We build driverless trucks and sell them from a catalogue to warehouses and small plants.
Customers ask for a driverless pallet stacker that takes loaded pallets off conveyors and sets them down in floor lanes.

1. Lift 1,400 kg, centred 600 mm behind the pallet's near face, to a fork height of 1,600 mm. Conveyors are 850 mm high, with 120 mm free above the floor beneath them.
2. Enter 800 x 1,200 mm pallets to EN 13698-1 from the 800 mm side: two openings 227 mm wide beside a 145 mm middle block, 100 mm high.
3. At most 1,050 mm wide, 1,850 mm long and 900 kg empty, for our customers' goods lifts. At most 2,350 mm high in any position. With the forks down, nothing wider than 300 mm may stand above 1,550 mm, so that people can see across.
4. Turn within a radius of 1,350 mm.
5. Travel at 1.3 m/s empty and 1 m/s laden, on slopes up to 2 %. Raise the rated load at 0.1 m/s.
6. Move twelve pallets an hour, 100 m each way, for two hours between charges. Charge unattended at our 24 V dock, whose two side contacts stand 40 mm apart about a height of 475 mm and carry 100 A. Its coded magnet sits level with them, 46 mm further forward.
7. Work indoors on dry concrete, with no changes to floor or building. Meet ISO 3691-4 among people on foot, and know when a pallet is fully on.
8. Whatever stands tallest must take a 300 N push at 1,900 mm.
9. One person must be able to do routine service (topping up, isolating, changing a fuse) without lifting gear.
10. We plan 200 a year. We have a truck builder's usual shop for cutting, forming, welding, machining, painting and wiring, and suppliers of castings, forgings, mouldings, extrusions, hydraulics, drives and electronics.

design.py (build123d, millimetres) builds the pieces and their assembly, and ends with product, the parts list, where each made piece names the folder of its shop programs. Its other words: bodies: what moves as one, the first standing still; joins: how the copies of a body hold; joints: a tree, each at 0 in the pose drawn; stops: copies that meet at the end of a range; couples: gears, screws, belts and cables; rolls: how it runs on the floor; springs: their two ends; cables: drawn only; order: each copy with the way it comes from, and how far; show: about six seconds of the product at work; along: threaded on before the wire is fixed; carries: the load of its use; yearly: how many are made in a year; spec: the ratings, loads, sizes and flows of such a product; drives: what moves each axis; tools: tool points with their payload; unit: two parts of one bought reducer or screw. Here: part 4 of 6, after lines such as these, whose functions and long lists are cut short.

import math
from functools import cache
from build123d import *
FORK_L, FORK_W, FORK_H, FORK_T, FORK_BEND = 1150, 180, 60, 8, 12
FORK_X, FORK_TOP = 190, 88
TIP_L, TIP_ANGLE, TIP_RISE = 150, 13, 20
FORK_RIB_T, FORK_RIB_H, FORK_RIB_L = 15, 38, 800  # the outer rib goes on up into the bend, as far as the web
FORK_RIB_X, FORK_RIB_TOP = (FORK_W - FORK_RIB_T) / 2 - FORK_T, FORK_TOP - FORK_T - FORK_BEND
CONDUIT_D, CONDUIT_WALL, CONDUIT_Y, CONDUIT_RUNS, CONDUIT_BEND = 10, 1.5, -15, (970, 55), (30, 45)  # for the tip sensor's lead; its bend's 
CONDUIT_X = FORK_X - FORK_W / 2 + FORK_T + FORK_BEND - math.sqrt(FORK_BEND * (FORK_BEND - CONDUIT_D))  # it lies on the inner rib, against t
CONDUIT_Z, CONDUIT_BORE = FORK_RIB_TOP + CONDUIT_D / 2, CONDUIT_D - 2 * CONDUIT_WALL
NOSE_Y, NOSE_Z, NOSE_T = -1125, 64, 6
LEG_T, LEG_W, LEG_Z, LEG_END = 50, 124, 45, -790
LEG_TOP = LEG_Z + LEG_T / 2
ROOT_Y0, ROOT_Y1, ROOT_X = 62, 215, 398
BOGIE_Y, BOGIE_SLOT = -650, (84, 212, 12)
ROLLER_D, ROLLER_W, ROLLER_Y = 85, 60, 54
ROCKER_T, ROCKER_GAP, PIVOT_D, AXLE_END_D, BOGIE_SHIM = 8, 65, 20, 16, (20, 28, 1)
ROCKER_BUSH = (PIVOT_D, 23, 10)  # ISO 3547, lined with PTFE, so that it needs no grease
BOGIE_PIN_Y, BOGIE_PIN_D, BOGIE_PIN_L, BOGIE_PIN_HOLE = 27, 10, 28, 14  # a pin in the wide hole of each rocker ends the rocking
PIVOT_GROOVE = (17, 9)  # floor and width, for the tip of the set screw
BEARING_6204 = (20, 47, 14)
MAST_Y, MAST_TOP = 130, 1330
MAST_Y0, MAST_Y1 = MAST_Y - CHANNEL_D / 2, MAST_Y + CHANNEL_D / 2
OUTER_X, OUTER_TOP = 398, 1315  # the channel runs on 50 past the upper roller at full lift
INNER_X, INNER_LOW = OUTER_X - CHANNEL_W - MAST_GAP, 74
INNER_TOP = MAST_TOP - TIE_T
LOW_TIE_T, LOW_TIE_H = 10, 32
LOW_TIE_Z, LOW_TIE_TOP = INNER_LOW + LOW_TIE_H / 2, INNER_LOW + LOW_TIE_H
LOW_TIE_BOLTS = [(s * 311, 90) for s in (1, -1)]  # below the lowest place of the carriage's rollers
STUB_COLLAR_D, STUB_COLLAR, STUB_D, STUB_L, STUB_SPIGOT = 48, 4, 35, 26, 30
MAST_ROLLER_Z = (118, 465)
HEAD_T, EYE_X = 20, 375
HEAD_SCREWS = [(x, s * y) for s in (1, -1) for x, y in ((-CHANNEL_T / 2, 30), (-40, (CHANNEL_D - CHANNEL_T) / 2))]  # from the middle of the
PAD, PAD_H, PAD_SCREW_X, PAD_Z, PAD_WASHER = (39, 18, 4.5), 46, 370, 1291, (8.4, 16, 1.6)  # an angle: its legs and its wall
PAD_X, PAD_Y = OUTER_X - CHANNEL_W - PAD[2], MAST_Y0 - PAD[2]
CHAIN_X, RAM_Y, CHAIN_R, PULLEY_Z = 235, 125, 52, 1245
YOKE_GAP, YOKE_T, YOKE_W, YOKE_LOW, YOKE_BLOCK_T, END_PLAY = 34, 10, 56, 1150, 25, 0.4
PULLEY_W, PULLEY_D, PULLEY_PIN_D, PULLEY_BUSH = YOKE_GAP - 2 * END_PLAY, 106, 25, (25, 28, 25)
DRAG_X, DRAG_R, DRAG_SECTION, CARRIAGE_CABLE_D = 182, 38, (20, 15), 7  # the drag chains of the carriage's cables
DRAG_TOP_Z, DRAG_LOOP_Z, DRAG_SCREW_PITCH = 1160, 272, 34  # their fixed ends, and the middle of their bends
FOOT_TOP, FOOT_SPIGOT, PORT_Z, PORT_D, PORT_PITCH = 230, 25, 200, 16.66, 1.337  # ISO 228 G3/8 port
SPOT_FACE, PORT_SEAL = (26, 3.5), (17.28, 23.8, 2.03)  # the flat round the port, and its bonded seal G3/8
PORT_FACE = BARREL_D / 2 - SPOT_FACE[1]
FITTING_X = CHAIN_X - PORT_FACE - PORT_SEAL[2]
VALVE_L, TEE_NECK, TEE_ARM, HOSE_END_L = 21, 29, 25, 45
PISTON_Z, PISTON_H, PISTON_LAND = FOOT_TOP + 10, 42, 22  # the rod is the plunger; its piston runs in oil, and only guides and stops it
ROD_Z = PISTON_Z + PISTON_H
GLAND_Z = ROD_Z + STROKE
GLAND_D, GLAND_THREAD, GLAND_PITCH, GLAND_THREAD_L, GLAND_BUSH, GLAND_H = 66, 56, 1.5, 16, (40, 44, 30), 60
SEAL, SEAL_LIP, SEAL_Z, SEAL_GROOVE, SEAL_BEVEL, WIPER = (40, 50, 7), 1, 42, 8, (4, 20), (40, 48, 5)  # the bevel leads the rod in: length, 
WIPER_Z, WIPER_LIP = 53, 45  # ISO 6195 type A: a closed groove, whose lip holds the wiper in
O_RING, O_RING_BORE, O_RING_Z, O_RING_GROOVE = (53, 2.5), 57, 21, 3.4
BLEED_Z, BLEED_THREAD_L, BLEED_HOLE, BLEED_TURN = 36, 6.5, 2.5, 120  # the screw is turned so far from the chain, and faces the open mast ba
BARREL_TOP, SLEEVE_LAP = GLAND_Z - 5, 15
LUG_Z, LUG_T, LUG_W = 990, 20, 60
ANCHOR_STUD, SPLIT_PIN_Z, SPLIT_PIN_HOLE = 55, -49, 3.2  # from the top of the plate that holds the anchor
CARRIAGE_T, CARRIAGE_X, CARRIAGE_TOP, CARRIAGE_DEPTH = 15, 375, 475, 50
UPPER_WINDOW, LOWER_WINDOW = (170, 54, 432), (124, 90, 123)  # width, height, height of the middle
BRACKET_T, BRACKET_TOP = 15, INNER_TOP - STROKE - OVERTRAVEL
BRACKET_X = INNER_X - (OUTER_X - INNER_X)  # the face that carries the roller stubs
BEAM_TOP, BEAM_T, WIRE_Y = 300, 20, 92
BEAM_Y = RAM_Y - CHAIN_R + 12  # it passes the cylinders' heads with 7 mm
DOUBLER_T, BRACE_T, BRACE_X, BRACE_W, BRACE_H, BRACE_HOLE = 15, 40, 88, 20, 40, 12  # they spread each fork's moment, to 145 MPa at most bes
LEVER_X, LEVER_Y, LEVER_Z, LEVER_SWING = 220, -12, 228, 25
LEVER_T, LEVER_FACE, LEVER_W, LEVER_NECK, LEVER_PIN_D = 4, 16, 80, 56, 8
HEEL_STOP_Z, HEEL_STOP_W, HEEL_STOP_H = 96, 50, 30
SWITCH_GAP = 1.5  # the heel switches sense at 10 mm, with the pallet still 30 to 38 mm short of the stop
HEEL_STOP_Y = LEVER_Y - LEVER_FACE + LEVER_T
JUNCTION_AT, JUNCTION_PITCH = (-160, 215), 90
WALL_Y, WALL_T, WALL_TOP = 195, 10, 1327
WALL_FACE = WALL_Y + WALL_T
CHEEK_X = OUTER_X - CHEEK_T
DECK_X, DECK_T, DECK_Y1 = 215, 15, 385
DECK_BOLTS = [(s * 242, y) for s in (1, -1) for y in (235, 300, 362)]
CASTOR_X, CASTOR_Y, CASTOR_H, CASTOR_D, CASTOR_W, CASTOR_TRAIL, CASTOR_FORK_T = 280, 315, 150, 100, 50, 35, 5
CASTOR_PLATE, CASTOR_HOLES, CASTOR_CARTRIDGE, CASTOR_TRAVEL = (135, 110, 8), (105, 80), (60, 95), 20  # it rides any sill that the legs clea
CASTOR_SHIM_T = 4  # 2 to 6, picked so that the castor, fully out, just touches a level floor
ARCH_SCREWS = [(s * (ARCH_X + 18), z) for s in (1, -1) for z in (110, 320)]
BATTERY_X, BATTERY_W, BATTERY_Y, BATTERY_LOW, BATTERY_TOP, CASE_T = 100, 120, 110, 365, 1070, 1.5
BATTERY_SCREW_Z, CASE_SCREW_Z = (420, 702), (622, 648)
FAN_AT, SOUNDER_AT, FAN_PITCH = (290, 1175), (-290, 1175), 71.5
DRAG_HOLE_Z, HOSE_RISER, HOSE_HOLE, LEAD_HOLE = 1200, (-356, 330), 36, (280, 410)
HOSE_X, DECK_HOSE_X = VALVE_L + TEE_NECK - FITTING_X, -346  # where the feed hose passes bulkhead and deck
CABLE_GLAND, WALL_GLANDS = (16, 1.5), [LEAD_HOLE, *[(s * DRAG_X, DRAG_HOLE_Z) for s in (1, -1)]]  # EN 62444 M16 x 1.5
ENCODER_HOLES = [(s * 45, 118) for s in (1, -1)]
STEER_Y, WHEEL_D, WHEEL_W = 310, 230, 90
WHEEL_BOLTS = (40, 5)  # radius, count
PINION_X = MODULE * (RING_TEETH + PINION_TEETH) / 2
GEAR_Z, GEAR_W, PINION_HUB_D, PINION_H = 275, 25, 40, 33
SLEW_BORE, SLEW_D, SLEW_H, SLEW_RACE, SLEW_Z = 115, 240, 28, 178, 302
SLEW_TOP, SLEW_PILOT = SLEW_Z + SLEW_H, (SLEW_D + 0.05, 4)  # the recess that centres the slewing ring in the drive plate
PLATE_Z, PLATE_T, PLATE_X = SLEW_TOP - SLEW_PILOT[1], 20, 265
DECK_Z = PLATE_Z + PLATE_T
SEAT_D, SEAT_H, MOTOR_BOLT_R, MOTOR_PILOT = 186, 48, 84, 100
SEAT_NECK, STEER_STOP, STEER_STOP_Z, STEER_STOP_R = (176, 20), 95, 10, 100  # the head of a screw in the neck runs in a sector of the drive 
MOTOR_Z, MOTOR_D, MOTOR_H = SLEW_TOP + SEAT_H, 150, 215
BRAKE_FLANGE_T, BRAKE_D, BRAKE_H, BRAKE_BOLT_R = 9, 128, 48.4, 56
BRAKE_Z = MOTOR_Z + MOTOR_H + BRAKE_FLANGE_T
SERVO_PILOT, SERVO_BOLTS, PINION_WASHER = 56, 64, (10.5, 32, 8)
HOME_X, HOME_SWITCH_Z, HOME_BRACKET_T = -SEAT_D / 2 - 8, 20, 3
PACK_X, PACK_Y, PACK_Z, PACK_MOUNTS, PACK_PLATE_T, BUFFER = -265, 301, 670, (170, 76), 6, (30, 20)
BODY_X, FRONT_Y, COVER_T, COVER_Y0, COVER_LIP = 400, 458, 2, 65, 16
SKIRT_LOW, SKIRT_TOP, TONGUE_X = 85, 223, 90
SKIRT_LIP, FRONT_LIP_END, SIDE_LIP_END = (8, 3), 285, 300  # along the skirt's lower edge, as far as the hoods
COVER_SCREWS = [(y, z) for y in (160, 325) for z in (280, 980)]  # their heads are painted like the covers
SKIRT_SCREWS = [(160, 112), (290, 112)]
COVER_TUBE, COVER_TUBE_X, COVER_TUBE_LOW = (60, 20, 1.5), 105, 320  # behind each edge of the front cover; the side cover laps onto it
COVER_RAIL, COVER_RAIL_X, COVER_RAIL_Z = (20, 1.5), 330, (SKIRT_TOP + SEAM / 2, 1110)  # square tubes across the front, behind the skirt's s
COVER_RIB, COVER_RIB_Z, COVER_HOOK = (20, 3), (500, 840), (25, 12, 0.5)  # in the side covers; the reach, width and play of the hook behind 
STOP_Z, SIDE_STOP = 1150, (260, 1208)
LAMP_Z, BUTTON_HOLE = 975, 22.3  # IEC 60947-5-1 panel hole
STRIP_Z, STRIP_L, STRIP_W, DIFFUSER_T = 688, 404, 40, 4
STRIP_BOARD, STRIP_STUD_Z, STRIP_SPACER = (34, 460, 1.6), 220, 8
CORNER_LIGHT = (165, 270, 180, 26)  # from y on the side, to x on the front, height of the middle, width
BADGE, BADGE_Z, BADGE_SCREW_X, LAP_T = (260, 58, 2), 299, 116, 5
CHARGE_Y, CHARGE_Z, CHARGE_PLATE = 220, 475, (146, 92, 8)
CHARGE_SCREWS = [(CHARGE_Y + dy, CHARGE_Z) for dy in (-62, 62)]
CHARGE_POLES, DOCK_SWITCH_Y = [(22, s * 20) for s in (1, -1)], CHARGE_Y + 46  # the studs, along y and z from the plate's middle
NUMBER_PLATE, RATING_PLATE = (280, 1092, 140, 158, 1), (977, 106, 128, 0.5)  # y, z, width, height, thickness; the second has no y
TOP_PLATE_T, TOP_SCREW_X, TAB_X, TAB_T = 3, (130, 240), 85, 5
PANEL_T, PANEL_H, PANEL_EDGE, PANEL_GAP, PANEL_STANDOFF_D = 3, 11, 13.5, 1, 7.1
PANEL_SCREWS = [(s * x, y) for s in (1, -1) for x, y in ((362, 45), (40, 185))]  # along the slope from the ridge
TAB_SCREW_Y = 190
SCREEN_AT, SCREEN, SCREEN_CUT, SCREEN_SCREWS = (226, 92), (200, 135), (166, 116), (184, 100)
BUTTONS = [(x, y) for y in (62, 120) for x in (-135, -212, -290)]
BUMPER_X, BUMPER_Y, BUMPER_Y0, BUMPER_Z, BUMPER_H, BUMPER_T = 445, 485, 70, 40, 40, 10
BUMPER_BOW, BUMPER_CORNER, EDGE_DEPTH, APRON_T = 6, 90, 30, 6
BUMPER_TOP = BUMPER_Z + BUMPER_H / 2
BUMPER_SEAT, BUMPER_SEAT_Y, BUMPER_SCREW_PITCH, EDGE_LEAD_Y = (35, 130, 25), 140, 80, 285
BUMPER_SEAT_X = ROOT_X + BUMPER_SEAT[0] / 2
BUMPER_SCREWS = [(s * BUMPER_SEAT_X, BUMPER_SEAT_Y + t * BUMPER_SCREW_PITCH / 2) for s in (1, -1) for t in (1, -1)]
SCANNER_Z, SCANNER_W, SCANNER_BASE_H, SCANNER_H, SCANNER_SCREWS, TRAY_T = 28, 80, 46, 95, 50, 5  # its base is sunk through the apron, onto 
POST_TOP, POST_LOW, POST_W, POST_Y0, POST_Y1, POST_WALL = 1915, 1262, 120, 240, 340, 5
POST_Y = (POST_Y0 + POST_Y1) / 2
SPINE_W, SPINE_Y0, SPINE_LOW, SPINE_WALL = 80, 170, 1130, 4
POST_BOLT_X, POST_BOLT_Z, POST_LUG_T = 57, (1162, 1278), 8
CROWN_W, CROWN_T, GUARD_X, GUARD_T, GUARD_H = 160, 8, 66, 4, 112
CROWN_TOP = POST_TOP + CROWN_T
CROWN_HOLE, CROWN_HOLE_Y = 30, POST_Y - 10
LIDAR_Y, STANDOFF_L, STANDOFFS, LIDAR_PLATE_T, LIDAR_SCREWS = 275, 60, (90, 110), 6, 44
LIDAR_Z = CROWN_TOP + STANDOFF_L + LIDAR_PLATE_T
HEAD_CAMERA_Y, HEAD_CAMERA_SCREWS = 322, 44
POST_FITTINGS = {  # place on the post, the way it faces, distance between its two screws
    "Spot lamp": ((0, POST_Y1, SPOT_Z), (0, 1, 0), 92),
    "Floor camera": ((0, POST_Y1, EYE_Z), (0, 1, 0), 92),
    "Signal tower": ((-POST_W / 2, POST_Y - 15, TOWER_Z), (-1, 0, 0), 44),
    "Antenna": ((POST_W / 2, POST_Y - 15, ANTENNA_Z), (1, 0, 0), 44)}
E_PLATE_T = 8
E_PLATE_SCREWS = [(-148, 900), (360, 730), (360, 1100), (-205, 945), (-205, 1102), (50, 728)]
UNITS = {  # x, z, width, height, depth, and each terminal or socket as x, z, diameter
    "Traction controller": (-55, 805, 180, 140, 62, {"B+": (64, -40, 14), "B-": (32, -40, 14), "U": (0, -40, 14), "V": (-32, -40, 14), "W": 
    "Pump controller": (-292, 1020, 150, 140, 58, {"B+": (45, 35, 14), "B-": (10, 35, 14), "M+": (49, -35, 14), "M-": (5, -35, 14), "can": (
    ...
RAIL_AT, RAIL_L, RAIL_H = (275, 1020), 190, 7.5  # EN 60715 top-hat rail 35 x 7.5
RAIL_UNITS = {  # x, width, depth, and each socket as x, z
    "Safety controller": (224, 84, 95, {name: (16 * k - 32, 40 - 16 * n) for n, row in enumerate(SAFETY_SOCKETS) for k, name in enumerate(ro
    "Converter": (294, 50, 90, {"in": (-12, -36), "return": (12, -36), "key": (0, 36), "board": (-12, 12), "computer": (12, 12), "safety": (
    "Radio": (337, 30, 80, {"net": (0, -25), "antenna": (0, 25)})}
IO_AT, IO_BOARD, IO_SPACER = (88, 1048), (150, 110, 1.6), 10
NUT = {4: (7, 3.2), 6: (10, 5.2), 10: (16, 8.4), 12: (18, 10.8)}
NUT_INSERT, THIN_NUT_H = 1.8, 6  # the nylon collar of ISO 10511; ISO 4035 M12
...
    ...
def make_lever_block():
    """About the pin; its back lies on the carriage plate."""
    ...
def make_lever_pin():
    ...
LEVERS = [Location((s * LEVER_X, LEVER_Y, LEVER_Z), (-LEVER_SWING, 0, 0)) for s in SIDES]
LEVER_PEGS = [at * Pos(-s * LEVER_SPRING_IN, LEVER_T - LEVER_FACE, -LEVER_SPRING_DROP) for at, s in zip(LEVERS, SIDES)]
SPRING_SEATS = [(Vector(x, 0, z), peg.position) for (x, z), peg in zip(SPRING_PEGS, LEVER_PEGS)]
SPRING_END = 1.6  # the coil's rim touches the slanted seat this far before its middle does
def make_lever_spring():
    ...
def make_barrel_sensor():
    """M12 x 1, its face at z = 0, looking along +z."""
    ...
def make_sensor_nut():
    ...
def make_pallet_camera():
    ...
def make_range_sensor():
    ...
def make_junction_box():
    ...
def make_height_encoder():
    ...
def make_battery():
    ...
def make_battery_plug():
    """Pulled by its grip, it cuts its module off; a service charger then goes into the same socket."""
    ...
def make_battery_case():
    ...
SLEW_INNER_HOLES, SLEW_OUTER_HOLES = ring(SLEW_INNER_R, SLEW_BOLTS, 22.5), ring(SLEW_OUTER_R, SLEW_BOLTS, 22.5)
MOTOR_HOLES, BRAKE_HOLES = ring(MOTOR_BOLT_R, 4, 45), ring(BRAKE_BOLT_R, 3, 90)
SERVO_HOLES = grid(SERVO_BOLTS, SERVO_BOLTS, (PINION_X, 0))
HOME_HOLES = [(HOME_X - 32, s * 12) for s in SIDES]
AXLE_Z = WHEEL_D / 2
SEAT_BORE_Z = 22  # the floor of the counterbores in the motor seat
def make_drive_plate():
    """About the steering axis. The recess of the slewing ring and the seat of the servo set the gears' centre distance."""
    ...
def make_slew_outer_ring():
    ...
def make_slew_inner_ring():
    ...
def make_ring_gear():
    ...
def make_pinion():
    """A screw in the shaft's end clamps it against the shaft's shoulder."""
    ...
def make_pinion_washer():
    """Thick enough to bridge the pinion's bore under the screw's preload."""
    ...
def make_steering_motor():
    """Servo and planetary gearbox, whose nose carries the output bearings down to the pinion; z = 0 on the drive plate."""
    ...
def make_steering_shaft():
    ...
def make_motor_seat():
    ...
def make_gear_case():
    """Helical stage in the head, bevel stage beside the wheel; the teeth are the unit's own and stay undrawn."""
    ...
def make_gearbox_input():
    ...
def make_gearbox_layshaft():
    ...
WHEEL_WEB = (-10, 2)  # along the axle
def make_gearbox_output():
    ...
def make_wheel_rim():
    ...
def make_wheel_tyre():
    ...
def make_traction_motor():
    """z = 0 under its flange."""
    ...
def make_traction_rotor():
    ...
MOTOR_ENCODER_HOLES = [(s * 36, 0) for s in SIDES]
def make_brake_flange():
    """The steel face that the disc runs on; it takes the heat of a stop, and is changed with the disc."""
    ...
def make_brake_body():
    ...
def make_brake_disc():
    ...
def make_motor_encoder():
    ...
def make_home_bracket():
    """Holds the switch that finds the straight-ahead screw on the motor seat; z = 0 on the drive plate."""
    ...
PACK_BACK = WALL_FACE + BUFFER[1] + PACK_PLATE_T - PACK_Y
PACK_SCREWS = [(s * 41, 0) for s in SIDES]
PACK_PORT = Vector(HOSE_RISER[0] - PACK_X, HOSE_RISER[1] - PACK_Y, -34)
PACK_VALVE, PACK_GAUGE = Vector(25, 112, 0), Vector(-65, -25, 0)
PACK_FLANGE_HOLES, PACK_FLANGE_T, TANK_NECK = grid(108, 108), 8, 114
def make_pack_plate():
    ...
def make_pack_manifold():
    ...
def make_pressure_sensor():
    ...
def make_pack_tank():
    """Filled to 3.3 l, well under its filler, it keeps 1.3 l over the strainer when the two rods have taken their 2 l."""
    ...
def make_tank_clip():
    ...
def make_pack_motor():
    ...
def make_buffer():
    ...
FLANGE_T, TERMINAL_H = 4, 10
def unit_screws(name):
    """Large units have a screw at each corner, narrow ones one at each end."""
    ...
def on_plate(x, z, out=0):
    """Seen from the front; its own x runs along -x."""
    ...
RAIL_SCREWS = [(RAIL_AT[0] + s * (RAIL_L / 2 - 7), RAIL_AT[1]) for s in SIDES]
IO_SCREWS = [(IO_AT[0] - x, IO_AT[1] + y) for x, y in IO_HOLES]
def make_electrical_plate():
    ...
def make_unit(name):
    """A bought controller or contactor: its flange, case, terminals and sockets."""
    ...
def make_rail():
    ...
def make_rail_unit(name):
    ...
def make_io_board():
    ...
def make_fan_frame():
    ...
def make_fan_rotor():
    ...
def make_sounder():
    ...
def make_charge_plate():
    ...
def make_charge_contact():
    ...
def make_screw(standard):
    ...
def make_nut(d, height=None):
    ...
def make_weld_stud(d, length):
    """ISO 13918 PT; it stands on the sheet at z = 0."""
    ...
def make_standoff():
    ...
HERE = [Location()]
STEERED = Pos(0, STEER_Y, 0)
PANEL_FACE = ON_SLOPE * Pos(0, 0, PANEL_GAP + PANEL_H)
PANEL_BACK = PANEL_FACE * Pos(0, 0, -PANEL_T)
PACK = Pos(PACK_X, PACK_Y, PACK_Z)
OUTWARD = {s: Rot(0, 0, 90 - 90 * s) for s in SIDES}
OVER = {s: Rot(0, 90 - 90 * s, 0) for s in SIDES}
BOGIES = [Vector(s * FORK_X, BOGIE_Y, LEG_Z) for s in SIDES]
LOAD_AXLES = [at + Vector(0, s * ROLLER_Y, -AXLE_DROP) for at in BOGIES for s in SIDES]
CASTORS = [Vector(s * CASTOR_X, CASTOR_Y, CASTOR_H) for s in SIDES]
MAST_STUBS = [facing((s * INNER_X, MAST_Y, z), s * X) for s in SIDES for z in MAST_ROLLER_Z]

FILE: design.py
CARRIAGE_STUBS = [facing((s * BRACKET_X, MAST_Y, z), s * X) for s in SIDES for z in MAST_ROLLER_Z]
ON_STUBS = [at * Pos(0, 0, STUB_COLLAR) for at in MAST_STUBS + CARRIAGE_STUBS]
ANCHORS = [*[Pos(s * CHAIN_X, RAM_Y - CHAIN_R, BEAM_TOP) for s in SIDES], *[Pos(s * CHAIN_X, RAM_Y + CHAIN_R, LUG_Z + LUG_T) for s in SIDES]]
UNDER_ANCHORS = [at * Pos(0, 0, -LUG_T) * Rot(180, 0, 0) for at in ANCHORS]
UPRIGHTS = [Pos(s * OUTER_X, MAST_Y, 0) * OUTWARD[s] for s in SIDES]
GLANDS = [Location((s * CHAIN_X, RAM_Y, GLAND_Z), (0, 0, s * BLEED_TURN)) for s in SIDES]
VALVES = [facing((s * FITTING_X, RAM_Y, PORT_Z), -s * X) for s in SIDES]
TEE = VALVES[1] * Pos(0, 0, VALVE_L)
HOSE_ENDS = [  # of the cross hose, and of the feed hose
    VALVES[0] * Pos(0, 0, VALVE_L), TEE * Pos(0, 0, TEE_NECK + TEE_ARM), facing((HOSE_X, RAM_Y + TEE_ARM, PORT_Z), Y), facing(PACK.position + PACK_PORT, -Z)]

CONDUITS = [Pos(s * CONDUIT_X, CONDUIT_Y, CONDUIT_Z) * OVER[s] for s in SIDES]
STOPS = [ON_FRONT(STOP_Z), *[facing((s * BODY_X, *SIDE_STOP), s * X) for s in SIDES]]
CONTROLS = [PANEL_FACE * Pos(x, y) for x, y in BUTTONS]
CHARGER = Location(Plane((BODY_X - COVER_T, CHARGE_Y, CHARGE_Z), x_dir=Y, z_dir=X))
LIDAR = Pos(0, LIDAR_Y, LIDAR_Z)
HEAD_CAMERA = Pos(0, HEAD_CAMERA_Y, LIDAR_Z - LIDAR_PLATE_T)
STRIP_BOARD_Y = FRONT_Y - COVER_T - STRIP_SPACER - STRIP_BOARD[2]


def cylinders(z):
    return [Pos(s * CHAIN_X, RAM_Y, z) for s in SIDES]


def across(x, y, z):
    """One on each side, looking outward."""
    return [facing((s * x, y, z), s * X) for s in SIDES]


def upright(at, way):
    """Its own y points up."""
    return Location(Plane(at, x_dir=Z.cross(way), z_dir=way))


def seated(places, way):
    return [facing(at, way) for at in places]


def on_unit(at, places, z, way=1):
    """Fasteners on a placed piece, at its own x, y and z, their heads toward its +z or -z."""
    return [at * Pos(x, y, z) * Rot(90 - 90 * way, 0, 0) for x, y in places]


PLACES = {
    # chassis
    "Leg": [Pos(0, 0, LEG_Z) * OVER[s] for s in SIDES],
    "Outer upright": UPRIGHTS,
    "Bulkhead": [Pos(0, WALL_Y, 0)],
    "Cheek": [Pos(CHEEK_X, 0, 0), Pos(-OUTER_X, 0, 0)],
    "Deck": [Pos(0, 0, DECK_Z + DECK_T / 2) * OVER[s] for s in SIDES],
    "Castor shelf": [Pos(0, 0, CASTOR_H + CASTOR_SHIM_T + DECK_T / 2) * OVER[s] for s in SIDES],
    "Battery shelf": [Pos(0, 0, BATTERY_LOW)],
    "Arch guard": HERE,
    "Hose grommet": [facing((HOSE_X, WALL_FACE, PORT_Z), Y), Pos(DECK_HOSE_X, HOSE_RISER[1], DECK_Z + DECK_T)],
    "Cable gland": seated([(x, WALL_FACE, z) for x, z in WALL_GLANDS], Y),
    "Bumper seat": [Pos(s * BUMPER_SEAT_X, BUMPER_SEAT_Y, BUMPER_TOP - APRON_T - BUMPER_SEAT[2]) for s in SIDES],
    "Cylinder lug": cylinders(LUG_Z),
    "Mast head": [at * Pos(0, 0, OUTER_TOP) for at in UPRIGHTS],
    "Guide pad": [Pos(s * PAD_X, PAD_Y, PAD_Z) * OVER[s] for s in SIDES],
    "Pad washer": [facing((s * PAD_SCREW_X, PAD_Y, PAD_Z), -Y) for s in SIDES],
    "Lifting eye": [Pos(s * EYE_X, MAST_Y, OUTER_TOP + HEAD_T) * Rot(0, 0, -45) for s in SIDES],
    # running gear
    "Rocker": [upright(at + X * x, X) for at in BOGIES for x in (-ROCKER_GAP / 2 - ROCKER_T, ROCKER_GAP / 2)],
    "Rocker bush": [facing(at + X * s * (ROCKER_GAP / 2 + ROCKER_T), -s * X) for at in BOGIES for s in reversed(SIDES)],
    "Roller axle": seated(LOAD_AXLES, X),
    "Load roller": seated(LOAD_AXLES, X),
    "Bearing inner ring": [facing(at + X * s * (ROLLER_W / 2 - BEARING_6204[2]), s * X) for at in LOAD_AXLES for s in SIDES],
    "Bogie shim": [facing(at + X * s * (ROCKER_GAP / 2 + ROCKER_T + 0.25), s * X) for at in BOGIES for s in SIDES],
    "Bogie pivot": across(FORK_X - LEG_W / 2, BOGIE_Y, LEG_Z),
    "Bogie stop pin": [facing(at + (s * (BOGIE_PIN_L - LEG_W / 2), BOGIE_PIN_Y, 0), -s * X) for at in BOGIES for s in SIDES],
    "Castor shim": [Pos(at) for at in CASTORS],
    "Castor plate": [Pos(at) for at in CASTORS],
    "Castor plunger": [Pos(at) for at in CASTORS],
    "Castor fork": [Pos(at) for at in CASTORS],
    "Castor wheel": seated([at + CASTOR_AXLE for at in CASTORS], X),
    # inner mast
    "Inner upright": [Pos(s * INNER_X, MAST_Y, 0) * OUTWARD[s] for s in SIDES],
    "Top tie": [Pos(0, 0, INNER_TOP)],
    "Bottom tie": [facing((0, MAST_Y0, LOW_TIE_Z), -Y)],
    "Yoke cheek": [at * Pos(s * (YOKE_GAP + YOKE_T) / 2, 0, 0) for at in cylinders(0) for s in SIDES],
    "Yoke block": cylinders(YOKE_LOW),
    "Roller stub": MAST_STUBS + CARRIAGE_STUBS,
    "Mast roller hub": ON_STUBS,
    "Mast roller tyre": ON_STUBS,
    # lift
    "Cylinder foot": [at * OUTWARD[-s] for at, s in zip(cylinders(LEG_TOP), SIDES)],
    "Barrel": cylinders(FOOT_TOP),
    "Gland sleeve": cylinders(BARREL_TOP),
    "Gland": GLANDS,
    "Gland bush": cylinders(GLAND_Z),
    "Wiper": cylinders(GLAND_Z + WIPER_Z),
    "Piston rod": cylinders(ROD_Z),
    "Piston": cylinders(PISTON_Z),
    "Rod seal": [at * Rot(180, 0, 0) for at in cylinders(GLAND_Z + SEAL_Z + SEAL_GROOVE)],
    "Gland O-ring": cylinders(GLAND_Z + O_RING_Z + O_RING_GROOVE / 2),
    "Bleed screw": [at * facing((0, GLAND_D / 2, BLEED_Z), Y) for at in GLANDS],
    "Port seal": [facing((s * (CHAIN_X - PORT_FACE), RAM_Y, PORT_Z), -s * X) for s in SIDES],
    "Burst valve": VALVES,
    "Swivel tee": [TEE],
    "Tee nut": [TEE],
    "Hose end": HOSE_ENDS,
    "Hose nut": HOSE_ENDS,
    "Chain pulley": across(CHAIN_X, RAM_Y, PULLEY_Z),
    "Pulley bush": across(CHAIN_X - PULLEY_BUSH[2] / 2, RAM_Y, PULLEY_Z),
    "Pulley pin": across(PIN_HEAD_X, RAM_Y, PULLEY_Z),
    "Pulley circlip": across(PIN_HEAD_X + PIN_GRIP + 0.05, RAM_Y, PULLEY_Z),
    "Chain anchor": ANCHORS,
    "Lift chain": ANCHORS,
    "Anchor lock nut": ANCHORS,
    "Anchor nut": UNDER_ANCHORS,
    "Anchor jam nut": [at * Pos(0, 0, NUT[12][1]) for at in UNDER_ANCHORS],
    "Anchor split pin": [at * facing((-s * 6, 0, SPLIT_PIN_Z), -s * X) for at, s in zip(ANCHORS, 2 * SIDES)],
    "Drag chain end": [*seated([(s * DRAG_X, BEAM_Y, BEAM_TOP - BEAM_T / 2) for s in SIDES], Y), *seated([(s * DRAG_X, WALL_Y, DRAG_TOP_Z) for s in SIDES], -Y)],
    # carriage
    "Carriage plate": HERE,
    "Carriage rim": HERE,
    "Roller bracket": [Pos(s * (BRACKET_X - BRACKET_T / 2), 0, 0) for s in SIDES],
    "Anchor beam": [Pos(0, 0, BEAM_TOP)],
    "Bracket doubler": [Pos(s * (DOUBLER_FACE + DOUBLER_T / 2), 0, 0) for s in SIDES],
    "Heel brace": [Pos(0, CARRIAGE_T + BRACE_T / 2, 0) * OUTWARD[s] for s in SIDES],
    "Heel stop": [Pos(s * LEVER_X, 0, HEEL_STOP_Z) for s in SIDES],
    "Fork": [Pos(s * FORK_X, 0, FORK_TOP) for s in SIDES],
    "Fork rib": [Pos(s * (FORK_X - FORK_RIB_X), 0, FORK_RIB_TOP - FORK_RIB_H) for s in SIDES],
    "Outer fork rib": [Pos(s * (FORK_X + FORK_RIB_X), -FORK_RIB_L / 2, FORK_RIB_TOP - FORK_RIB_H) * OUTWARD[s] for s in SIDES],
    "Heel doubler": [Pos(s * FORK_X, 0, FORK_TOP - FORK_T) for s in SIDES],
    "Fork conduit": CONDUITS,
    "Fork tip": [Pos(s * FORK_X, TIP_L - FORK_L, FORK_TOP) for s in SIDES],
    "Nose plate": [Pos(s * FORK_X, NOSE_Y, NOSE_Z) for s in SIDES],
    "Tip sensor": seated([(s * FORK_X, NOSE_Y - 15, NOSE_Z) for s in SIDES], -Y),
    "Heel switch": seated([(x, HEEL_STOP_Y + SWITCH_GAP, z) for x, z in HEEL_SWITCHES], -Y),
    "Right heel lever": LEVERS[:1],
    "Left heel lever": LEVERS[1:],
    "Lever block": [Pos(at.position) for at in LEVERS],
    "Lever pin": across(LEVER_X - LEVER_W / 2 - 0.2, LEVER_Y, LEVER_Z),
    "Lever clip": across(LEVER_X + LEVER_W / 2 + 0.22, LEVER_Y, LEVER_Z),
    "Lever spring": [facing(a, b - a) * Pos(0, 0, SPRING_END) for a, b in SPRING_SEATS],
    "Lever peg": [at * Rot(-90, 0, 0) for at in LEVER_PEGS],
    "Pallet camera": [facing((0, CARRIAGE_T, UPPER_WINDOW[2]), -Y)],
    "Range sensor": [facing((0, CARRIAGE_T, LOWER_WINDOW[2]), -Y)],
    "Junction box": [upright((JUNCTION_AT[0], CARRIAGE_T, JUNCTION_AT[1]), Y)],
    "Height encoder": [Pos(0, 0, LEG_TOP)],
    # batteries
    "Battery": [Pos(s * BATTERY_X, 0, 0) for s in SIDES],
    "Battery case": [Pos(s * BATTERY_X, 0, 0) for s in SIDES],
    "Battery plug": [Pos(s * BATTERY_X, 0, 0) for s in SIDES],
    "Rating plate": seated([(s * BATTERY_X, BATTERY_Y, RATING_PLATE[0]) for s in SIDES], -Y),
    # drive and steering
    "Drive plate": [STEERED * Pos(0, 0, PLATE_Z)],
    "Slewing outer ring": [STEERED * Pos(0, 0, SLEW_Z)],
    "Slewing inner ring": [STEERED * Pos(0, 0, SLEW_Z)],
    "Ring gear": [STEERED * Pos(0, 0, GEAR_Z)],
    "Pinion": [STEERED * Pos(PINION_X, 0, GEAR_Z)],
    "Pinion washer": [facing((PINION_X, STEER_Y, GEAR_Z), -Z)],
    "Steering motor": [STEERED * Pos(PINION_X, 0, DECK_Z)],
    "Steering shaft": [STEERED * Pos(PINION_X, 0, DECK_Z)],
    "Motor seat": [STEERED * Pos(0, 0, SLEW_TOP)],
    "Gear case": [STEERED],
    "Gearbox input": [STEERED],
    "Gearbox layshaft": [STEERED],
    "Gearbox output": [facing((0, STEER_Y, AXLE_Z), X)],
    "Wheel rim": [facing((0, STEER_Y, AXLE_Z), X)],
    "Wheel tyre": [facing((0, STEER_Y, AXLE_Z), X)],
    "Traction motor": [STEERED * Pos(0, 0, MOTOR_Z)],
    "Traction rotor": [STEERED * Pos(0, 0, MOTOR_Z)],
    "Brake flange": [STEERED * Pos(0, 0, BRAKE_Z)],
    "Brake body": [STEERED * Pos(0, 0, BRAKE_Z)],
    "Brake disc": [STEERED * Pos(0, 0, BRAKE_Z)],
    "Motor encoder": [STEERED * Pos(0, 0, BRAKE_Z + BRAKE_H)],
    "Home bracket": [STEERED * Pos(0, 0, DECK_Z)],
    "Home switch": [facing((HOME_X, STEER_Y, DECK_Z + HOME_SWITCH_Z), X)],
    "Sensor nut": [*seated([(s * FORK_X, NOSE_Y + NOSE_T, NOSE_Z) for s in SIDES] + [(x, CARRIAGE_T, z) for x, z in HEEL_SWITCHES], Y),
                   facing((HOME_X - 10 - HOME_BRACKET_T, STEER_Y, DECK_Z + HOME_SWITCH_Z), -X), facing((CHEEK_X, DOCK_SWITCH_Y, CHARGE_Z), -X)],
    # power pack
    "Pack buffer": seated([(x, WALL_FACE, z) for x, z in PACK_BUFFERS], Y),
    "Pack plate": [facing((PACK_X, WALL_FACE + BUFFER[1], PACK_Z), Y)],
    "Pack manifold": [PACK],
    "Pressure sensor": [facing(PACK.position + PACK_GAUGE, -X)],
    "Pack tank": [PACK],
    "Tank clip": [PACK],
    "Pack motor": [PACK],
    # electrics
    "Electrical plate": [Pos(0, WALL_FACE, 0)],
    **{name: [on_plate(*UNITS[name][:2])] for name in UNITS},
    "Rail": [on_plate(*RAIL_AT)],
    **{name: [on_plate(RAIL_UNITS[name][0], RAIL_AT[1])] for name in RAIL_UNITS},
    "IO board": [on_plate(*IO_AT, IO_SPACER)],
    "Board spacer": [on_plate(*at) for at in IO_SCREWS],
    "Fan frame": [on_plate(*FAN_AT, -E_PLATE_T)],
    "Fan rotor": [on_plate(*FAN_AT, -E_PLATE_T)],
    "Sounder": [on_plate(*SOUNDER_AT, -E_PLATE_T)],
    "Charge plate": [CHARGER],
    "Charge contact": [CHARGER * Pos(0, z, 0) for _, z in CHARGE_POLES],
    "Contact nut": on_unit(CHARGER, CHARGE_POLES, 0, -1),
    "Dock switch": [facing((OUTER_X - 0.5, DOCK_SWITCH_Y, CHARGE_Z), X)],
    # bumper
    "Bumper bar": HERE,
    "Apron": [Pos(0, 0, BUMPER_TOP - APRON_T / 2)],
    "Apron wing": [Pos(0, 0, BUMPER_TOP - APRON_T / 2) * OVER[s] for s in SIDES],
    "Scanner tray": [Pos(0, 0, SCANNER_Z - TRAY_T / 2) * OVER[s] for s in SIDES],
    "Safety edge": [Pos(0, 0, BUMPER_Z)],
    "Scanner base": SCANNERS,
    "Scanner head": SCANNERS,
    # post
    "Post": [Pos(0, POST_Y, 0)],
    "Post spine": [Pos(0, (SPINE_Y0 + POST_Y0) / 2, 0)],
    "Post lug": seated([(s * POST_BOLT_X, WALL_Y, sum(POST_BOLT_Z) / 2) for s in SIDES], -Y),
    "Crown plate": [Pos(0, 0, POST_TOP)],
    "Crown grommet": [Pos(0, CROWN_HOLE_Y, POST_TOP)],
    "Lidar guard": [Pos(s * GUARD_X, LIDAR_Y - 25, CROWN_TOP) for s in SIDES],
    "Lidar standoff": [Pos(x, y, CROWN_TOP) for x, y in grid(*STANDOFFS, (0, LIDAR_Y - 10))],
    "Lidar plate": [LIDAR * Pos(0, 0, -LIDAR_PLATE_T)],
    "Lidar base": [LIDAR],
    "Lidar head": [LIDAR],
    "Head camera": [HEAD_CAMERA],
    **{name: [on_post(name)] for name in POST_FITTINGS},
    "Spot lens": [on_post("Spot lamp")],
    **{f"{colour} tower lens": [on_post("Signal tower") * facing((0, z, TOWER_OUT), Y)] for colour, z in zip(("Green", "Amber", "Red"), TOWER_TIERS)},
    # covers
    "Charge side cover": HERE,
    "Plain side cover": HERE,
    "Number plate": [upright((s * BODY_X, *NUMBER_PLATE[:2]), s * X) for s in SIDES],
    "Skirt": HERE,
    "Scanner hood": CORNERS,
    **{name: [Pos(0, 0, SKIRT_LOW + SKIRT_LIP[1] / 2) * OVER[s] for s in SIDES] for name in ("Front lip", "Side lip")},
    "Lap plate": [ON_FRONT(BADGE_Z) * Pos(0, 0, -COVER_T - LAP_T)],
    "Corner diffuser": [Pos(0, 0, CORNER_LIGHT[2]) * OVER[s] for s in SIDES],
    "Corner LED strip": [Pos(0, 0, CORNER_LIGHT[2]) * OVER[s] for s in SIDES],
    "Front cover": HERE,
    "Cover tab": [Pos(s * TAB_X, 0, 0) for s in SIDES],
    "Cover tube": [Pos(s * COVER_TUBE_X, FRONT_Y - COVER_T - COVER_TUBE[1] / 2, 0) for s in SIDES],
    "Cover rail": [Pos(0, 0, z) for z in COVER_RAIL_Z],
    "Cover rib": [Pos(0, 0, z) * OVER[s] for s in SIDES for z in COVER_RIB_Z],
    "Badge": [ON_FRONT(BADGE_Z)],
    "Strip diffuser": [ON_FRONT(STRIP_Z)],
    "Strip board": [upright((0, STRIP_BOARD_Y, STRIP_Z), Y)],
    "Strip stud": seated([(0, FRONT_Y - COVER_T, STRIP_Z + s * STRIP_STUD_Z) for s in SIDES], -Y),
    "Strip spacer": seated([(0, FRONT_Y - COVER_T - 1, STRIP_Z + s * STRIP_STUD_Z) for s in SIDES], -Y),
    "Strip nut": seated([(0, STRIP_BOARD_Y, STRIP_Z + s * STRIP_STUD_Z) for s in SIDES], -Y),
    "Round lamp": [ON_FRONT(LAMP_Z)],
    "Lamp holder": [ON_FRONT(LAMP_Z) * Pos(0, 0, -COVER_T)],
    "Stop collar": STOPS,
    "Stop head": STOPS,
    "Stop contacts": [at * Pos(0, 0, -COVER_T) for at in STOPS],
    "Top plate": HERE,
    "Top panel": [ON_SLOPE * Pos(0, 0, PANEL_GAP)],
    "Panel standoff": on_unit(ON_SLOPE, PANEL_SCREWS, -TOP_PLATE_T),
    "Screen case": [PANEL_FACE * Pos(*SCREEN_AT)],
    "Screen glass": [PANEL_FACE * Pos(*SCREEN_AT)],
    "Push button": [CONTROLS[k] for k in (0, 1, 2, 5)],
    "Mode selector": [CONTROLS[3]],
    "Key switch": [CONTROLS[4]],
    "Switch contacts": [at * Pos(0, 0, -PANEL_T) for at in CONTROLS],
}
PLACES["Bearing outer ring"] = PLACES["Bearing inner ring"]

SCREWS = {  # the standard, and where each head bears; all go in with medium-strength threadlocker
    "Pivot set screw": ("ISO4026 M8x12", [Pos(s * (FORK_X - PRONG_X), BOGIE_Y, LEG_Z + PIVOT_GROOVE[0] / 2 + 12) for s in SIDES]),
    "Castor bolt": ("ISO4017 M10x25", [p for at in CASTORS for p in on_unit(Pos(at), grid(*CASTOR_HOLES), -CASTOR_PLATE[2], -1)]),
    "Guard screw": ("ISO7380 M6x12", seated([(x, WALL_Y - COVER_T, z) for x, z in ARCH_SCREWS], -Y)),
    "Mast head bolt": ("ISO7380 M8x30", [p for at in PLACES["Mast head"] for p in on_unit(at, HEAD_SCREWS, HEAD_T)]),
    "Pad screw": ("ISO4017 M8x16", [at * Pos(0, 0, PAD_WASHER[2]) for at in PLACES["Pad washer"]]),
    "Tie bolt": ("ISO4017 M12x25", seated([(x, MAST_Y0 - LOW_TIE_T, z) for x, z in LOW_TIE_BOLTS], -Y)),
    "Foot bolt": ("ISO4762 M10x100", seated([(s * CHAIN_X, ROOT_Y1, LEG_Z) for s in SIDES], Y)),
    "Rod screw": ("ISO4762 M12x45", cylinders(YOKE_LOW + YOKE_BLOCK_T)),
    "Drag chain screw": ("ISO4762 M5x12", [p for at in PLACES["Drag chain end"] for p in on_unit(at, [(s * DRAG_SCREW_PITCH / 2, 0) for s in SIDES], 4)]),
    "Lever block screw": ("ISO4762 M6x30", seated([(x, CARRIAGE_T, z) for x, z in LEVER_BLOCK_SCREWS], Y)),
    "Spring peg": ("ISO4762 M5x10", seated([a for a, _ in SPRING_SEATS], -Y)),
    "Carriage sensor screw": ("ISO4762 M5x12", seated([(x, CARRIAGE_T + 4, z) for x, z in CARRIAGE_FITTINGS + JUNCTION_SCREWS], Y)),
    "Wire screw": ("ISO4762 M6x16", seated([(0, WIRE_Y, BEAM_TOP - BEAM_T)], -Z)),
    "Height encoder screw": ("ISO4762 M8x25", seated([(x, y, LEG_TOP + 6) for x, y in ENCODER_HOLES], Z)),
    "Battery screw": ("ISO4762 M8x25", seated([(x, WALL_FACE, z) for x, z in BATTERY_SCREWS], Y)),
    "Case screw": ("ISO7380 M6x12", seated([(s * BATTERY_X, BATTERY_Y, z) for s in SIDES for z in CASE_SCREW_Z], -Y)),
    "Deck bolt": ("ISO4017 M12x35", seated([(x, y, DECK_Z + DECK_T) for x, y in DECK_BOLTS], Z)),
    "Outer ring screw": ("ISO4762 M8x35", on_unit(STEERED, SLEW_OUTER_HOLES, SLEW_Z + 8.6, -1)),
    "Inner ring screw": ("ISO4762 M8x90", on_unit(STEERED, SLEW_INNER_HOLES, SLEW_TOP + SEAT_BORE_Z)),
    "Wheel bolt": ("ISO4017 M12x30", on_unit(PLACES["Wheel rim"][0], ring(*WHEEL_BOLTS), WHEEL_WEB[0], -1)),
    "Motor screw": ("ISO4762 M8x30", on_unit(STEERED, MOTOR_HOLES, MOTOR_Z + 12)),
    "Brake screw": ("ISO4762 M6x70", on_unit(STEERED, BRAKE_HOLES, BRAKE_Z + BRAKE_H)),
    "Motor encoder screw": ("ISO4762 M4x10", on_unit(STEERED, MOTOR_ENCODER_HOLES, BRAKE_Z + BRAKE_H + 3)),
    "Steering motor screw": ("ISO4762 M6x20", on_unit(STEERED, SERVO_HOLES, DECK_Z + 12)),
    "Pinion end screw": ("ISO4762 M10x25", [at * Pos(0, 0, PINION_WASHER[2]) for at in PLACES["Pinion washer"]]),
    "Steering stop screw": ("ISO4762 M10x25", [facing((SEAT_NECK[0] / 2, STEER_Y, SLEW_TOP + STEER_STOP_Z), X)]),
    "Home screw": ("ISO4762 M6x10", [facing((-SEAT_D / 2, STEER_Y, DECK_Z + HOME_SWITCH_Z), -X)]),
    "Home bracket screw": ("ISO4762 M5x12", on_unit(STEERED, HOME_HOLES, DECK_Z + HOME_BRACKET_T)),
    "Pack screw": ("ISO4017 M10x20", seated([(PACK_X + x, WALL_FACE + BUFFER[1], PACK_Z) for x, _ in PACK_SCREWS], -Y)),
    "Pack flange screw": ("ISO4762 M6x20", on_unit(PACK, PACK_FLANGE_HOLES, 40 + PACK_FLANGE_T)),
    "Buffer screw": ("ISO4762 M8x14", seated([(x, PACK_Y + PACK_BACK, z) for x, z in PACK_BUFFERS], Y)),
    "Electrical plate screw": ("ISO4762 M6x16", [on_plate(*at) for at in E_PLATE_SCREWS]),
    "Unit screw": ("ISO4762 M5x10", [on_plate(*at, FLANGE_T) for name in UNITS for at in unit_screws(name)]),
    "Rail screw": ("ISO7380 M5x8", [on_plate(*at, 1) for at in RAIL_SCREWS]),
    "Board screw": ("ISO4762 M3x16", [on_plate(*at, IO_SPACER + IO_BOARD[2]) for at in IO_SCREWS]),
    "Fan screw": ("ISO4762 M4x35", [on_plate(*at, 25 - E_PLATE_T) for at in VENT_SCREWS[:4]]),

    "Sounder screw": ("ISO4762 M4x12", [on_plate(*at, 4 - E_PLATE_T) for at in VENT_SCREWS[4:]]),
    "Charge plate screw": ("ISO7380 M5x16", on_unit(CHARGER, [(y - CHARGE_Y, 0) for y, _ in CHARGE_SCREWS], CHARGE_PLATE[2])),
    "Bumper screw": ("ISO7380 M8x20", seated([(x, y, BUMPER_TOP) for x, y in BUMPER_SCREWS], Z)),
    "Scanner screw": ("ISO7380 M5x12", [p for at in SCANNERS for p in on_unit(at, SCANNER_HOLES, -TRAY_T, -1)]),
    "Post bolt": ("ISO4762 M10x20", seated([(s * POST_BOLT_X, WALL_Y - POST_LUG_T, z) for s in SIDES for z in POST_BOLT_Z], -Y)),
    "Fitting screw": ("ISO7380 M5x10", [on_post(name, s * POST_FITTINGS[name][2] / 2) * Pos(0, 0, 4) for name in POST_FITTINGS for s in SIDES]),
    "Lidar screw": ("ISO4762 M4x12", on_unit(LIDAR, grid(LIDAR_SCREWS, LIDAR_SCREWS), -LIDAR_PLATE_T, -1)),
    "Head camera screw": ("ISO4762 M4x12", on_unit(HEAD_CAMERA, [(s * HEAD_CAMERA_SCREWS / 2, 0) for s in SIDES], LIDAR_PLATE_T)),
    "Lidar plate screw": ("ISO4762 M6x16", on_unit(LIDAR, grid(*STANDOFFS, (0, -10)), 0)),
    "Skirt screw": ("ISO7380 M6x12", [at for y, z in SKIRT_SCREWS for at in across(BODY_X, y, z)]),
    "Cover screw": ("ISO7380 M6x12", [at for y, z in COVER_SCREWS for at in across(BODY_X, y, z)]),
    "Badge screw": ("ISO7380 M5x10", [ON_FRONT(BADGE_Z, s * BADGE_SCREW_X) * Pos(0, 0, BADGE[2]) for s in SIDES]),
    "Top plate screw": ("ISO7380 M5x12", seated([(s * x, WALL_Y + WALL_T / 2, MAST_TOP) for s in SIDES for x in TOP_SCREW_X], Z)),
    "Tab screw": ("ISO7380 M5x8", on_unit(ON_SLOPE, [(s * TAB_X, TAB_SCREW_Y) for s in SIDES], 0)),
    "Screen screw": ("ISO7380 M4x8", on_unit(PANEL_BACK, grid(*SCREEN_SCREWS, SCREEN_AT), 0, -1)),
    "Panel screw": ("ISO7380 M5x10", on_unit(PANEL_FACE, PANEL_SCREWS, 0)),
}
PLACES.update({name: places for name, (_, places) in SCREWS.items()})


def placed(name, piece):
    return [place * piece for place in PLACES[name]]


def screws(name):
    return placed(name, make_screw(SCREWS[name][0]))


if __name__ == "__main__":
    assembly = Compound(children=[
        *placed("Leg", make_leg()),  # Leg
        *placed("Outer upright", make_outer_upright()),  # Outer upright
        *placed("Bulkhead", make_bulkhead()),  # Bulkhead
        *placed("Cheek", make_cheek()),  # Cheek
        *placed("Deck", make_deck()),  # Deck
        *placed("Castor shelf", make_castor_shelf()),  # Castor shelf
        *placed("Battery shelf", make_battery_shelf()),  # Battery shelf
        *placed("Arch guard", make_arch_guard()),  # Arch guard
        *placed("Hose grommet", make_hose_grommet()),  # Hose grommet
        *placed("Cable gland", make_cable_gland()),  # Cable gland
        *placed("Bumper seat", make_bumper_seat()),  # Bumper seat
        *placed("Cylinder lug", make_cylinder_lug()),  # Cylinder lug
        *placed("Mast head", make_mast_head()),  # Mast head
        *placed("Guide pad", make_guide_pad()),  # Guide pad
        *placed("Pad washer", sleeve(*PAD_WASHER, 0.05)),  # Pad washer
        *placed("Lifting eye", make_lifting_eye()),  # Lifting eye
        *placed("Rocker", make_rocker()),  # Rocker
        *placed("Rocker bush", sleeve(ROCKER_BUSH[0] + 0.04, ROCKER_BUSH[1] + 0.06, ROCKER_BUSH[2])),  # Rocker bush
        *placed("Roller axle", make_roller_axle()),  # Roller axle
        *placed("Load roller", make_load_roller()),  # Load roller
        *placed("Bearing inner ring", make_bearing_inner()),  # Bearing inner ring
        *placed("Bogie shim", sleeve(BOGIE_SHIM[0], *BOGIE_SHIM[1:], 0.05)),  # Bogie shim
        *placed("Bogie pivot", make_bogie_pivot()),  # Bogie pivot
        *placed("Bogie stop pin", make_bogie_stop_pin()),  # Bogie stop pin
        *placed("Castor shim", make_castor_shim()),  # Castor shim
        *placed("Castor plate", make_castor_plate()),  # Castor plate
        *placed("Castor plunger", make_castor_plunger()),  # Castor plunger
        *placed("Castor fork", make_castor_fork()),  # Castor fork
        *placed("Castor wheel", make_castor_wheel()),  # Castor wheel
        *placed("Inner upright", make_inner_upright()),  # Inner upright
        *placed("Top tie", make_top_tie()),  # Top tie
        *placed("Bottom tie", make_bottom_tie()),  # Bottom tie
        *placed("Yoke cheek", make_yoke_cheek()),  # Yoke cheek
        *placed("Yoke block", make_yoke_block()),  # Yoke block
        *placed("Roller stub", make_roller_stub()),  # Roller stub
        *placed("Mast roller hub", make_mast_roller_hub()),  # Mast roller hub
        *placed("Mast roller tyre", make_mast_roller_tyre()),  # Mast roller tyre
        *placed("Cylinder foot", make_cylinder_foot()),  # Cylinder foot
        *placed("Barrel", make_barrel()),  # Barrel
        *placed("Gland sleeve", make_gland_sleeve()),  # Gland sleeve
        *placed("Gland", make_gland()),  # Gland
        *placed("Gland bush", sleeve(GLAND_BUSH[0] + 0.06, GLAND_BUSH[1] + 0.06, GLAND_BUSH[2])),  # Gland bush
        *placed("Wiper", make_wiper()),  # Wiper
        *placed("Piston rod", make_piston_rod()),  # Piston rod
        *placed("Piston", make_piston()),  # Piston
        *placed("Rod seal", make_rod_seal()),  # Rod seal
        *placed("Gland O-ring", make_o_ring()),  # Gland O-ring
        *placed("Bleed screw", make_bleed_screw()),  # Bleed screw
        *placed("Port seal", sleeve(*PORT_SEAL, 0.05)),  # Port seal
        *placed("Burst valve", make_burst_valve()),  # Burst valve
        *placed("Swivel tee", make_swivel_tee()),  # Swivel tee
        *placed("Tee nut", make_union_nut()),  # Tee nut
        *placed("Hose end", make_hose_end()),  # Hose end
        *placed("Hose nut", make_union_nut()),  # Hose nut
        *placed("Chain pulley", make_chain_pulley()),  # Chain pulley
        *placed("Pulley bush", sleeve(PULLEY_BUSH[0] + 0.04, PULLEY_BUSH[1] + 0.06, PULLEY_BUSH[2])),  # Pulley bush
        *placed("Pulley pin", make_pulley_pin()),  # Pulley pin
        *placed("Pulley circlip", make_pulley_circlip()),  # Pulley circlip
        *placed("Chain anchor", make_chain_anchor()),  # Chain anchor
        *placed("Lift chain", make_lift_chain()),  # Lift chain
        *placed("Anchor lock nut", make_nut(12)),  # Anchor lock nut
        *placed("Anchor nut", make_nut(12)),  # Anchor nut
        *placed("Anchor jam nut", make_nut(12, THIN_NUT_H)),  # Anchor jam nut
        *placed("Anchor split pin", make_split_pin_opened_pin()),  # Anchor split pin
        *placed("Drag chain end", make_drag_chain_end()),  # Drag chain end
        *placed("Carriage plate", make_carriage_plate()),  # Carriage plate
        *placed("Carriage rim", make_carriage_rim()),  # Carriage rim
        *placed("Roller bracket", make_roller_bracket()),  # Roller bracket
        *placed("Anchor beam", make_anchor_beam()),  # Anchor beam
        *placed("Bracket doubler", make_bracket_doubler()),  # Bracket doubler
        *placed("Heel brace", make_heel_brace()),  # Heel brace
        *placed("Heel stop", make_heel_stop()),  # Heel stop
        *placed("Fork", make_fork()),  # Fork
        *placed("Fork rib", make_fork_rib()),  # Fork rib
        *placed("Outer fork rib", make_outer_fork_rib()),  # Outer fork rib
        *placed("Heel doubler", make_heel_doubler()),  # Heel doubler
        *placed("Fork conduit", make_fork_conduit()),  # Fork conduit
        *placed("Fork tip", make_fork_tip()),  # Fork tip
        *placed("Nose plate", make_nose_plate()),  # Nose plate
        *placed("Tip sensor", make_barrel_sensor()),  # Tip sensor
        *placed("Heel switch", make_barrel_sensor()),  # Heel switch
        *placed("Right heel lever", make_right_heel_lever()),  # Right heel lever
        *placed("Left heel lever", make_left_heel_lever()),  # Left heel lever
        *placed("Lever block", make_lever_block()),  # Lever block
        *placed("Lever pin", make_lever_pin()),  # Lever pin
        *placed("Lever clip", make_lever_clip()),  # Lever clip
        *placed("Lever spring", make_lever_spring()),  # Lever spring
        *placed("Lever peg", make_weld_stud(5, 10)),  # Lever peg
        *placed("Pallet camera", make_pallet_camera()),  # Pallet camera
        *placed("Range sensor", make_range_sensor()),  # Range sensor
        *placed("Junction box", make_junction_box()),  # Junction box
        *placed("Height encoder", make_height_encoder()),  # Height encoder
        *placed("Battery", make_battery()),  # Battery
        *placed("Battery case", make_battery_case()),  # Battery case
        *placed("Battery plug", make_battery_plug()),  # Battery plug
        *placed("Rating plate", make_rating_plate()),  # Rating plate
        *placed("Drive plate", make_drive_plate()),  # Drive plate
        *placed("Slewing outer ring", make_slew_outer_ring()),  # Slewing outer ring
        *placed("Slewing inner ring", make_slew_inner_ring()),  # Slewing inner ring
        *placed("Ring gear", make_ring_gear()),  # Ring gear
        *placed("Pinion", make_pinion()),  # Pinion
        *placed("Pinion washer", make_pinion_washer()),  # Pinion washer
        *placed("Steering motor", make_steering_motor()),  # Steering motor
        *placed("Steering shaft", make_steering_shaft()),  # Steering shaft
        *placed("Motor seat", make_motor_seat()),  # Motor seat
        *placed("Gear case", make_gear_case()),  # Gear case
        *placed("Gearbox input", make_gearbox_input()),  # Gearbox input
        *placed("Gearbox layshaft", make_gearbox_layshaft()),  # Gearbox layshaft
        *placed("Gearbox output", make_gearbox_output()),  # Gearbox output
        *placed("Wheel rim", make_wheel_rim()),  # Wheel rim
        *placed("Wheel tyre", make_wheel_tyre()),  # Wheel tyre
        *placed("Traction motor", make_traction_motor()),  # Traction motor
        *placed("Traction rotor", make_traction_rotor()),  # Traction rotor
        *placed("Brake flange", make_brake_flange()),  # Brake flange
        *placed("Brake body", make_brake_body()),  # Brake body
        *placed("Brake disc", make_brake_disc()),  # Brake disc
        *placed("Motor encoder", make_motor_encoder()),  # Motor encoder
        *placed("Home bracket", make_home_bracket()),  # Home bracket
        *placed("Home switch", make_barrel_sensor()),  # Home switch
        *placed("Sensor nut", make_sensor_nut()),  # Sensor nut
        *placed("Pack buffer", make_buffer()),  # Pack buffer
        *placed("Pack plate", make_pack_plate()),  # Pack plate
        *placed("Pack manifold", make_pack_manifold()),  # Pack manifold
        *placed("Pressure sensor", make_pressure_sensor()),  # Pressure sensor
        *placed("Pack tank", make_pack_tank()),  # Pack tank
        *placed("Tank clip", make_tank_clip()),  # Tank clip
        *placed("Pack motor", make_pack_motor()),  # Pack motor
        *placed("Electrical plate", make_electrical_plate()),  # Electrical plate
        *placed("Traction controller", make_unit("Traction controller")),  # Traction controller
        *placed("Pump controller", make_unit("Pump controller")),  # Pump controller
        *placed("Steering drive", make_unit("Steering drive")),  # Steering drive
        *placed("Computer", make_unit("Computer")),  # Computer
        *placed("Minus block", make_unit("Minus block")),  # Minus block
        *placed("Main fuse", make_unit("Main fuse")),  # Main fuse
        *placed("Main contactor", make_unit("Main contactor")),  # Main contactor
        *placed("Precharge relay", make_unit("Precharge relay")),  # Precharge relay
        *placed("Charge contactor", make_unit("Charge contactor")),  # Charge contactor
        *placed("Return contactor", make_unit("Return contactor")),  # Return contactor
        *placed("Plus block", make_unit("Plus block")),  # Plus block
        *placed("Rail", make_rail()),  # Rail
        *placed("Safety controller", make_rail_unit("Safety controller")),  # Safety controller
        *placed("Converter", make_rail_unit("Converter")),  # Converter
        *placed("Radio", make_rail_unit("Radio")),  # Radio
        *placed("IO board", make_io_board()),  # IO board
        *placed("Board spacer", sleeve(3.2, 6, IO_SPACER)),  # Board spacer
        *placed("Fan frame", make_fan_frame()),  # Fan frame
        *placed("Fan rotor", make_fan_rotor()),  # Fan rotor
        *placed("Sounder", make_sounder()),  # Sounder
        *placed("Charge plate", make_charge_plate()),  # Charge plate
        *placed("Charge contact", make_charge_contact()),  # Charge contact
        *placed("Contact nut", make_nut(10)),  # Contact nut
        *placed("Dock switch", make_barrel_sensor()),  # Dock switch
        *placed("Bumper bar", make_bumper_bar()),  # Bumper bar
        *placed("Apron", make_apron()),  # Apron
        *placed("Apron wing", make_apron_wing()),  # Apron wing
        *placed("Scanner tray", make_scanner_tray()),  # Scanner tray
        *placed("Safety edge", make_safety_edge()),  # Safety edge
        *placed("Scanner base", make_scanner_base()),  # Scanner base
        *placed("Scanner head", make_scanner_head()),  # Scanner head
        *placed("Post", make_post()),  # Post
        *placed("Post spine", make_post_spine()),  # Post spine
        *placed("Post lug", make_post_lug()),  # Post lug
        *placed("Crown plate", make_crown_plate()),  # Crown plate
        *placed("Crown grommet", make_crown_grommet()),  # Crown grommet
        *placed("Lidar guard", make_lidar_guard()),  # Lidar guard
        *placed("Lidar standoff", make_standoff()),  # Lidar standoff
        *placed("Lidar plate", make_lidar_plate()),  # Lidar plate
        *placed("Lidar base", make_lidar_base()),  # Lidar base
        *placed("Lidar head", make_lidar_head()),  # Lidar head
        *placed("Head camera", make_head_camera()),  # Head camera
        *placed("Spot lamp", make_spot_lamp()),  # Spot lamp
        *placed("Floor camera", make_floor_camera()),  # Floor camera
        *placed("Signal tower", make_signal_tower()),  # Signal tower
        *placed("Antenna", make_antenna()),  # Antenna
        *placed("Spot lens", make_spot_lens()),  # Spot lens
        *placed("Green tower lens", make_tower_lens()),  # Green tower lens
        *placed("Amber tower lens", make_tower_lens()),  # Amber tower lens
        *placed("Red tower lens", make_tower_lens()),  # Red tower lens
        *placed("Charge side cover", make_charge_side_cover()),  # Charge side cover
        *placed("Plain side cover", make_plain_side_cover()),  # Plain side cover
        *placed("Number plate", make_number_plate()),  # Number plate
        *placed("Skirt", make_skirt()),  # Skirt
        *placed("Scanner hood", make_scanner_hood()),  # Scanner hood
        *placed("Front lip", make_front_lip()),  # Front lip
        *placed("Side lip", make_side_lip()),  # Side lip
        *placed("Lap plate", make_lap_plate()),  # Lap plate
        *placed("Corner diffuser", make_corner_diffuser()),  # Corner diffuser
        *placed("Corner LED strip", make_corner_leds()),  # Corner LED strip
        *placed("Front cover", make_front_cover()),  # Front cover
        *placed("Cover tab", make_cover_tab()),  # Cover tab
        *placed("Cover tube", make_cover_tube()),  # Cover tube
        *placed("Cover rail", make_cover_rail()),  # Cover rail
        *placed("Cover rib", make_cover_rib()),  # Cover rib
        *placed("Badge", make_badge()),  # Badge
        *placed("Strip diffuser", make_strip_diffuser()),  # Strip diffuser
